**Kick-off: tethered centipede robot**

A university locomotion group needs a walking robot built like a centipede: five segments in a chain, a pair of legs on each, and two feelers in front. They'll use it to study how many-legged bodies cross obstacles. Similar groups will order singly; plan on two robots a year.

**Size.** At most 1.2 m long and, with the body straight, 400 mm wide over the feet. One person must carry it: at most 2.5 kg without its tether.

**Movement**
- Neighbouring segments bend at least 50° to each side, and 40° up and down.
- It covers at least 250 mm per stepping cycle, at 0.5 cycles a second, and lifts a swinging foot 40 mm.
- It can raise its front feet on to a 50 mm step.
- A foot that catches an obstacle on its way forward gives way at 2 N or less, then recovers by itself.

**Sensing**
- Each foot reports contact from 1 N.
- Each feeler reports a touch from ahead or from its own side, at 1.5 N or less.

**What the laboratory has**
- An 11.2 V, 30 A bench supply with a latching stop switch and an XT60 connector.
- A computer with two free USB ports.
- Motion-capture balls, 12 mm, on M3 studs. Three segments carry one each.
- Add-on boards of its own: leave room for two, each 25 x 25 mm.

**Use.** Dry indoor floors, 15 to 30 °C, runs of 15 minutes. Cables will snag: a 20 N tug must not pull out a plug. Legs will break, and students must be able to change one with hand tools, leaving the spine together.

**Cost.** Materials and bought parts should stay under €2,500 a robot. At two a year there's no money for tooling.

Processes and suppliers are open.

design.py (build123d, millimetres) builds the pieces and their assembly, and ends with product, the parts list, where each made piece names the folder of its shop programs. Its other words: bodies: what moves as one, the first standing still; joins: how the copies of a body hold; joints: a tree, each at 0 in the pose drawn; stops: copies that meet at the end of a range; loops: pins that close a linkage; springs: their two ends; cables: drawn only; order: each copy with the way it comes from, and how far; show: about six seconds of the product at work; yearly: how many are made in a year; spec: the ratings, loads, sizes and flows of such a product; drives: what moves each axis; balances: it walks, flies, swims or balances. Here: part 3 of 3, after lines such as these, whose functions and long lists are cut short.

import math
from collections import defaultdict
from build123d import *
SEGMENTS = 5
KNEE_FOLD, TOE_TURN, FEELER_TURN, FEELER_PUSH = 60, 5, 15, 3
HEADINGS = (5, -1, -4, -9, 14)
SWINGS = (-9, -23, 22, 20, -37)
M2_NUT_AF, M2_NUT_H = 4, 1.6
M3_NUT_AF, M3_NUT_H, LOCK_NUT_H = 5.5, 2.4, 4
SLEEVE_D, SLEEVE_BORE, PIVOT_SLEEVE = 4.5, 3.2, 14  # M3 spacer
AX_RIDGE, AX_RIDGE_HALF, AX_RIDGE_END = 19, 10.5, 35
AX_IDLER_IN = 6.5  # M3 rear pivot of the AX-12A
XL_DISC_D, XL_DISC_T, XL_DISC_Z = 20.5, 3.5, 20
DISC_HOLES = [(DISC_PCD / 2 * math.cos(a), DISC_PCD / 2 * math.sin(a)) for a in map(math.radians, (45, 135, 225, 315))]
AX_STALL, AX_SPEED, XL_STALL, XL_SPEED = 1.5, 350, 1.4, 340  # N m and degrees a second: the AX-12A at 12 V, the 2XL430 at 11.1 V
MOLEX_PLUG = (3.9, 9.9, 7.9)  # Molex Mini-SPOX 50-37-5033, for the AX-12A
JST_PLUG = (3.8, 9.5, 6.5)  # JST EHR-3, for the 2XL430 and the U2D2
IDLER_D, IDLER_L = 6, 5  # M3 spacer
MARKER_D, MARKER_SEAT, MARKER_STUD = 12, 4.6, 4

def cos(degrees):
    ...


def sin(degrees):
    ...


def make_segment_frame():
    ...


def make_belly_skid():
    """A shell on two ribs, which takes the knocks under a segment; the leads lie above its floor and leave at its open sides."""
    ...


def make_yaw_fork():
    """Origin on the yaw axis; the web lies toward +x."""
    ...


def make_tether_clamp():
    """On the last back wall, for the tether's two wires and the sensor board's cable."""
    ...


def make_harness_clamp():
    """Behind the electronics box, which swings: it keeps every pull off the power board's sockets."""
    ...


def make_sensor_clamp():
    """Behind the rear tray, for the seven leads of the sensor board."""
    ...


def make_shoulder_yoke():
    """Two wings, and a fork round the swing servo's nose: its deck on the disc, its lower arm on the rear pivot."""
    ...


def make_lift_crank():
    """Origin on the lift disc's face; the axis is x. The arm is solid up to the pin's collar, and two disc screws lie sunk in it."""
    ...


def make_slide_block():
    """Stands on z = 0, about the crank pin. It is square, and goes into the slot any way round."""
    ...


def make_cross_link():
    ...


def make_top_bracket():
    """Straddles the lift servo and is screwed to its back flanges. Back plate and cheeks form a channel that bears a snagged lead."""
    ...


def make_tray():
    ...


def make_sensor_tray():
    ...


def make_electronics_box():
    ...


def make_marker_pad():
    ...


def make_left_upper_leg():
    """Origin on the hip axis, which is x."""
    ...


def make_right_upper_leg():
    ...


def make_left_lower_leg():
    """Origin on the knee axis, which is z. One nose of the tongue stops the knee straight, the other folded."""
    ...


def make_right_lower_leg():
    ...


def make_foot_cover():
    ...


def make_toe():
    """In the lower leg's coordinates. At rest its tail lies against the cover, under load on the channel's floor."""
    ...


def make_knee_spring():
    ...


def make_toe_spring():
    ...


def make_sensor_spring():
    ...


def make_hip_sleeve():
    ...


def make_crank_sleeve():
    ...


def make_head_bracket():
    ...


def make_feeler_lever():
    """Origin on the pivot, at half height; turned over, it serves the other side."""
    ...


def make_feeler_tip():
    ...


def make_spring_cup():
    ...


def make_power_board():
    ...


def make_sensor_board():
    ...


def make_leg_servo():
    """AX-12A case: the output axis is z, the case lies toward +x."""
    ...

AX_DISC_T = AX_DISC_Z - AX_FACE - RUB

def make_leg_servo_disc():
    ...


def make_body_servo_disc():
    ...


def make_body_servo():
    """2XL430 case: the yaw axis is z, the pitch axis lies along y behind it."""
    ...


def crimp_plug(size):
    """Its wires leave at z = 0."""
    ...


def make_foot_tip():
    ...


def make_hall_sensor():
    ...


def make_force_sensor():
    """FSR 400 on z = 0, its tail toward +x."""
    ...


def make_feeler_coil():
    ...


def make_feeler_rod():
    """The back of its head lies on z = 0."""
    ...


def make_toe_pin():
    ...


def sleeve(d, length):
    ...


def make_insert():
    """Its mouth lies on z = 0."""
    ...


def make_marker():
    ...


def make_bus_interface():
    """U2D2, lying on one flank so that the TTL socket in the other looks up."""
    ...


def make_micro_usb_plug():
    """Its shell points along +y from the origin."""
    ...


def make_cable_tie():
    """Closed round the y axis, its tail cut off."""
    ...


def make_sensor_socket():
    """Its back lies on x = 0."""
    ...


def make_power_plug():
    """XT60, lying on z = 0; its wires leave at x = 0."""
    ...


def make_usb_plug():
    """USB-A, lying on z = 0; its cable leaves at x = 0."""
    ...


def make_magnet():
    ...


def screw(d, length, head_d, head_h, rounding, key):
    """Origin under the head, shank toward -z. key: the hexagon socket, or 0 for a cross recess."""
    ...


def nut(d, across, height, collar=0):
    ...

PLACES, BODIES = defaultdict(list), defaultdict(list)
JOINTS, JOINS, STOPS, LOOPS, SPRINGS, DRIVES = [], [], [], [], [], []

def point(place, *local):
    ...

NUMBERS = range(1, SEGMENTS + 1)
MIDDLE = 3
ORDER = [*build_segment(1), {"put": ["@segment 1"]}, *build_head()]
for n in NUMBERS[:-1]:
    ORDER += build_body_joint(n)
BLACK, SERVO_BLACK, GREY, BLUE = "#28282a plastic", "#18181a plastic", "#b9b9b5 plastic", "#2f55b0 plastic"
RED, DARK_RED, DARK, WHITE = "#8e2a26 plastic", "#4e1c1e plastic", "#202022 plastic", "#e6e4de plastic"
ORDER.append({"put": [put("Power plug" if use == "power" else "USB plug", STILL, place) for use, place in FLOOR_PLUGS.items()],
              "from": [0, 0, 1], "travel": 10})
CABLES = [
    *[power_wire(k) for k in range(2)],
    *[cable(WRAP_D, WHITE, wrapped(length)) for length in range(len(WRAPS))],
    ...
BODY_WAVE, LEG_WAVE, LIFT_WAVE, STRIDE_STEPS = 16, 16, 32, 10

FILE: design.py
def gait(phase):
    """One wave from head to tail. The foot that swings back stands at full depth, so four or five share the weight."""
    lag = {n: phase - 360 * (n - 1) / SEGMENTS for n in NUMBERS}
    move = {}
    for n in NUMBERS:
        move[f"swing {n}"] = LEG_WAVE * sin(lag[n]) - SWINGS[n - 1]
        move[f"lift {n}"] = -math.copysign(LIFT_WAVE, cos(lag[n]))
    for n in NUMBERS[:-1]:
        move[f"yaw {n}"] = BODY_WAVE * (sin(lag[n + 1]) - sin(lag[n])) - HEADINGS[n] + HEADINGS[n - 1]
        move[f"pitch {n}"] = 0  # held level on a flat floor
    return {joint: round(value, 1) for joint, value in move.items()}


AT_REST = dict.fromkeys(gait(0), 0)
TOUCH = {"feeler push left": FEELER_PUSH, "feeler right": FEELER_TURN}  # met from ahead, and from the side
REAR = {"pitch 1": 35, "knee 1 left": 45, "knee 1 right": 45}
# Segments 1, 3 and 5 stay on their feet and carry 2 and 4 between them, which asks 0.45 N m of a pitch servo at most.
HUMPS = {"pitch 1": -24, "pitch 2": 10, "pitch 3": 4, "pitch 4": -9}
SHOW = [{"move": gait(144), "seconds": 0.5},
        *[{"move": gait(144 + 360 * k / STRIDE_STEPS), "seconds": 0.3, "steady": True} for k in range(1, STRIDE_STEPS + 1)],
        {"move": {**AT_REST, **TOUCH}, "seconds": 0.6},
        {"move": {**dict.fromkeys(TOUCH, 0), **REAR}, "seconds": 0.8},
        {"move": dict.fromkeys(REAR, 0), "seconds": 0.6},
        {"move": HUMPS, "seconds": 0.7},
        {"move": dict.fromkeys(HUMPS, 0), "seconds": 0.6}]


def copies(piece, shape):
    return [place * shape for place in PLACES[piece]]


if __name__ == "__main__":
    assembly = Compound(children=[
        *copies("Segment frame", make_segment_frame()),  # Segment frame
        *copies("Yaw fork", make_yaw_fork()),  # Yaw fork
        *copies("White yaw fork", make_yaw_fork()),  # White yaw fork
        *copies("Belly skid", make_belly_skid()),  # Belly skid
        *copies("Tether clamp", make_tether_clamp()),  # Tether clamp
        *copies("Harness clamp", make_harness_clamp()),  # Harness clamp
        *copies("Sensor clamp", make_sensor_clamp()),  # Sensor clamp
        *copies("Shoulder yoke", make_shoulder_yoke()),  # Shoulder yoke
        *copies("Lift crank", make_lift_crank()),  # Lift crank
        *copies("Slide block", make_slide_block()),  # Slide block
        *copies("Cross link", make_cross_link()),  # Cross link
        *copies("Top bracket", make_top_bracket()),  # Top bracket
        *copies("Tray", make_tray()),  # Tray
        *copies("Sensor tray", make_sensor_tray()),  # Sensor tray
        *copies("Electronics box", make_electronics_box()),  # Electronics box
        *copies("Marker pad", make_marker_pad()),  # Marker pad
        *copies("Left upper leg", make_left_upper_leg()),  # Left upper leg
        *copies("Right upper leg", make_right_upper_leg()),  # Right upper leg
        *copies("Left lower leg", make_left_lower_leg()),  # Left lower leg
        *copies("Right lower leg", make_right_lower_leg()),  # Right lower leg
        *copies("Foot cover", make_foot_cover()),  # Foot cover
        *copies("Toe", make_toe()),  # Toe
        *copies("Knee spring", make_knee_spring()),  # Knee spring
        *copies("Toe spring", make_toe_spring()),  # Toe spring
        *copies("Sensor spring", make_sensor_spring()),  # Sensor spring
        *copies("Head bracket", make_head_bracket()),  # Head bracket
        *copies("Feeler lever", make_feeler_lever()),  # Feeler lever
        *copies("Feeler tip", make_feeler_tip()),  # Feeler tip
        *copies("Spring cup", make_spring_cup()),  # Spring cup
        *copies("Power board", make_power_board()),  # Power board
        *copies("Sensor board", make_sensor_board()),  # Sensor board
        *copies("Leg servo", make_leg_servo()),  # Leg servo
        *copies("Leg servo disc", make_leg_servo_disc()),  # Leg servo disc
        *copies("Body servo", make_body_servo()),  # Body servo
        *copies("Body servo disc", make_body_servo_disc()),  # Body servo disc
        *copies("Body servo idler", make_body_servo_disc()),  # Body servo idler
        *copies("Bus plug", crimp_plug(MOLEX_PLUG)),  # Bus plug
        *copies("JST bus plug", crimp_plug(JST_PLUG)),  # JST bus plug
        *copies("Bus interface", make_bus_interface()),  # Bus interface
        *copies("Cable tie", make_cable_tie()),  # Cable tie
        *copies("Sensor socket", make_sensor_socket()),  # Sensor socket
        *copies("Micro USB plug", make_micro_usb_plug()),  # Micro USB plug
        *copies("Power plug", make_power_plug()),  # Power plug
        *copies("USB plug", make_usb_plug()),  # USB plug
        *copies("Foot tip", make_foot_tip()),  # Foot tip
        *copies("Toe magnet", make_magnet()),  # Toe magnet
        *copies("Hall sensor", make_hall_sensor()),  # Hall sensor
        *copies("Force sensor", make_force_sensor()),  # Force sensor
        *copies("Feeler coil", make_feeler_coil()),  # Feeler coil
        *copies("Feeler rod", make_feeler_rod()),  # Feeler rod
        *copies("Toe pin", make_toe_pin()),  # Toe pin
        *copies("Hip sleeve", make_hip_sleeve()),  # Hip sleeve
        *copies("Pivot sleeve", sleeve(SLEEVE_D, PIVOT_SLEEVE)),  # Pivot sleeve
        *copies("Crank sleeve", make_crank_sleeve()),  # Crank sleeve
        *copies("Idler sleeve", sleeve(IDLER_D, IDLER_L)),  # Idler sleeve
        *copies("Marker", make_marker()),  # Marker
        *copies("Screw M2x6", screw(2, 6, 3.8, 2, 0.2, 1.5)),  # Screw M2x6
        *copies("Screw M2x8", screw(2, 8, 3.8, 2, 0.2, 1.5)),  # Screw M2x8
        *copies("Screw M2x12", screw(2, 12, 3.8, 2, 0.2, 1.5)),  # Screw M2x12
        *copies("Fork screw", screw(3, 10, 5.7, 1.65, 1.4, 2)),  # Fork screw
        *copies("Clamp screw", screw(3, 16, 5.7, 1.65, 1.4, 2)),  # Clamp screw
        *copies("Crank pin", screw(3, 20, 5.7, 1.65, 1.4, 2)),  # Crank pin
        *copies("Pivot screw", screw(3, 20, 5.7, 1.65, 1.4, 2)),  # Pivot screw
        *copies("Hip screw", screw(3, 25, 5.7, 1.65, 1.4, 2)),  # Hip screw
        *copies("Tapping screw 2.2x6.5", screw(2.2, 6.5, 4.2, 1.8, 0.8, 0)),  # Tapping screw 2.2x6.5
        *copies("Tapping screw 2.2x9.5", screw(2.2, 9.5, 4.2, 1.8, 0.8, 0)),  # Tapping screw 2.2x9.5
        *copies("Nut M2", nut(2, M2_NUT_AF, M2_NUT_H)),  # Nut M2
        *copies("Insert M3", make_insert()),  # Insert M3
        *copies("Lock nut", nut(3, M3_NUT_AF, M3_NUT_H, LOCK_NUT_H)),  # Lock nut
    ])

# As sold the servos cut out at 70 and 72 C, too late for PLA. When each is given its address, before assembly, its temperature limit
# is written down to 50 C (register 11 of the AX-12A, 31 of the 2XL430) and read back.
AX_12A = "Dynamixel AX-12A bus servo, 9 to 12 V, 1.5 A, 1.5 N m, 254:1, with driver and potentiometer, cut-out set to 50 C"
XL_430 = ("Dynamixel 2XL430-W250 two-axis bus servo, 6.5 to 12 V, 2 x 1.4 A, 1.4 N m, 257:1, with drivers and absolute encoders, "
          "cut-out set to 50 C")


def made(name, material, finish):
    return {name: {"folder": name.lower().replace(" ", "_"), "material": material, "finish": finish}}

def bought(name, material, finish, grams, **more):
    return {"bought": name, "material": material, "finish": finish, "grams": grams, **more}


def tapped(points, z, depth):
    return [{"male": False, "d": 2, "pitch": 0.4, "from": [x, y, z], "to": [x, y, z - depth]} for x, y in points]


PRINTED = {BLACK: ["Segment frame", "Yaw fork", "Belly skid", "Tether clamp", "Harness clamp", "Sensor clamp", "Shoulder yoke", "Lift crank",
                   "Cross link", "Top bracket", "Tray", "Sensor tray", "Electronics box", "Left lower leg", "Right lower leg", "Foot cover",
                   "Toe", "Head bracket", "Feeler lever", "Feeler tip", "Spring cup"],
           GREY: ["Left upper leg", "Right upper leg"], BLUE: ["Marker pad"]}

product = {
    "name": "Five-segment centipede robot",
    "yearly": 2,
    "pieces": {
        **{k: v for finish, names in PRINTED.items() for name in names for k, v in made(name, "PLA", finish).items()},
        "White yaw fork": {"folder": "yaw_fork", "material": "PLA", "finish": WHITE},
        **made("Slide block", "acetal (POM)", BLACK),
        **made("Hip sleeve", "stainless steel 303", "stainless steel"),
        **made("Crank sleeve", "stainless steel 303", "stainless steel"),
        **made("Knee spring", "spring steel", "bright steel"),
        **made("Toe spring", "spring steel", "bright steel"),
        **made("Sensor spring", "spring steel", "bright steel"),
        **made("Power board", "FR4", "black plastic"),
        **made("Sensor board", "FR4", "black plastic"),
        "Leg servo": bought(AX_12A, "PA6-GF30", SERVO_BLACK, 52,
                            threads=[{"male": False, "d": 3, "pitch": 0.5, "from": [0, 0, -AX_RIDGE], "to": [0, 0, AX_IDLER_IN - AX_RIDGE]}]),
        "Leg servo disc": bought(AX_12A, "PA6-GF30", SERVO_BLACK, 2.6, threads=tapped(DISC_HOLES, 0, AX_DISC_T)),
        "Body servo": bought(XL_430, "PA6-GF30", SERVO_BLACK, 91),
        "Body servo disc": bought(XL_430, "PA6-GF30", "grey plastic", 1.8, threads=tapped(DISC_HOLES, 0, XL_DISC_T)),
        "Body servo idler": bought(XL_430, "PA6-GF30", "grey plastic", 1.8, threads=tapped(DISC_HOLES, 0, XL_DISC_T)),
        "Bus plug": bought("Molex Mini-SPOX 50-37-5033 three-pin crimp plug, 2.5 mm, keyed, 3 A", "PA6", "white plastic", 0.3),
        "JST bus plug": bought("JST EHR-3 three-pin crimp plug, 2.5 mm, keyed, 3 A", "PA6", "white plastic", 0.3),
        "Bus interface": bought("Robotis U2D2 USB to bus interface, 5 V", "ABS", SERVO_BLACK, 9),
        "Micro USB plug": bought("USB plug, micro-B, moulded on its cable, 2 A", "PVC", "white plastic", 2),
        "Power plug": bought("XT60 plug, 60 A", "PA6", "#e09a2c plastic", 4),
        "USB plug": bought("USB plug, USB-A, moulded on its cable, 2 A", "PVC", "grey plastic", 6),
        "Cable tie": bought("cable tie 2.5 x 100, nylon, 80 N", "pa66", "black plastic", 0.3, flexible=True),
        "Sensor socket": bought("in-line four-pin plug and socket, 2 mm, keyed, 2 A", "PA6", "white plastic", 0.5),
        "Foot tip": bought("round rubber end cap 4.4 x 8", "rubber", "#c4523f rubber", 0.3),
        "Toe magnet": {"bought": "MAGNET 3x2"},
        "Hall sensor": bought("SS49E linear Hall sensor, 5 V, 6 mA", "epoxy", "grey plastic", 0.1),
        "Force sensor": bought("FSR 400 force-sensing resistor, short tail, 0.2 to 20 N", "PET", "dark grey plastic", 0.05),
        "Feeler coil": bought("close-wound spring 5.2 x 1 x 25, initial tension 10 N", "stainless steel 304", "bright steel", 2),
        "Feeler rod": bought("headed pin ISO2341 A 3 x 30", "stainless steel 303", "stainless steel", 1.8),
        "Toe pin": {"bought": "ISO2338 2x12"},
        "Pivot sleeve": bought(f"steel round spacer M3 x {PIVOT_SLEEVE}, plain, outside {SLEEVE_D}", "stainless steel 303", "stainless steel", 0.8),
        "Idler sleeve": bought("aluminium round spacer M3 x 5, plain, outside 6", "aluminium", "plain aluminium", 0.27),
        "Marker": bought("reflective marker ball 12 mm with M3 stud", "ABS", "#c9c9c6 plastic", 1.2,
                         threads=[{"male": True, "d": 3, "pitch": -0.5, "from": [0, 0, 0], "to": [0, 0, -MARKER_STUD]}]),
        # Machine screws without a lock nut go in with a thread locker that is safe on plastics.
        **{f"Screw M2x{length}": {"bought": f"ISO4762 M2x{length}",
                                  "finish": "stainless steel" if length == 12 else "blackened steel"} for length in (6, 8, 12)},
        **{f"Tapping screw 2.2x{length}": {"bought": f"TAPPING 2.2x{length}"} for length in (6.5, 9.5)},
        "Fork screw": {"bought": "ISO7380 M3x10"},
        "Clamp screw": {"bought": "ISO7380 M3x16"},
        "Crank pin": {"bought": "ISO7380 M3x20", "finish": "stainless steel"},
        "Pivot screw": {"bought": "ISO7380 M3x20", "finish": "stainless steel"},
        "Hip screw": {"bought": "ISO7380 M3x25", "finish": "stainless steel"},
        "Nut M2": {"bought": "ISO4032 M2"},
        "Insert M3": {"bought": "INSERT M3x4"},
        "Lock nut": {"bought": "ISO10511 M3"},
    },
    "bodies": {f"frame {MIDDLE}": BODIES[f"frame {MIDDLE}"], **BODIES},
    "joins": JOINS,
    "joints": JOINTS,
    "stops": STOPS,
    "loops": LOOPS,
    "springs": SPRINGS,
    "drives": DRIVES,
    "balances": True,
    "cables": CABLES,
    "order": ORDER,  # the finished leads are hooked into the guides last; only then are plugs, skids, clamps and the tie closed
    "show": SHOW,
    "spec": {
        "grams": 1800,
        "volts": 11.2,
        "loads": [{"on": "Toe-5", "newtons": 9, "way": [0, 0, 1], "at": point(PLACES["Foot tip"][4])},  # half the weight on one foot
                  {"joint": "yaw 3", "newton_metres": XL_STALL}, {"joint": "pitch 3", "newton_metres": XL_STALL},
                  {"joint": "swing 3", "newton_metres": AX_STALL}, {"joint": "lift 3", "newton_metres": AX_STALL}],
    },
}
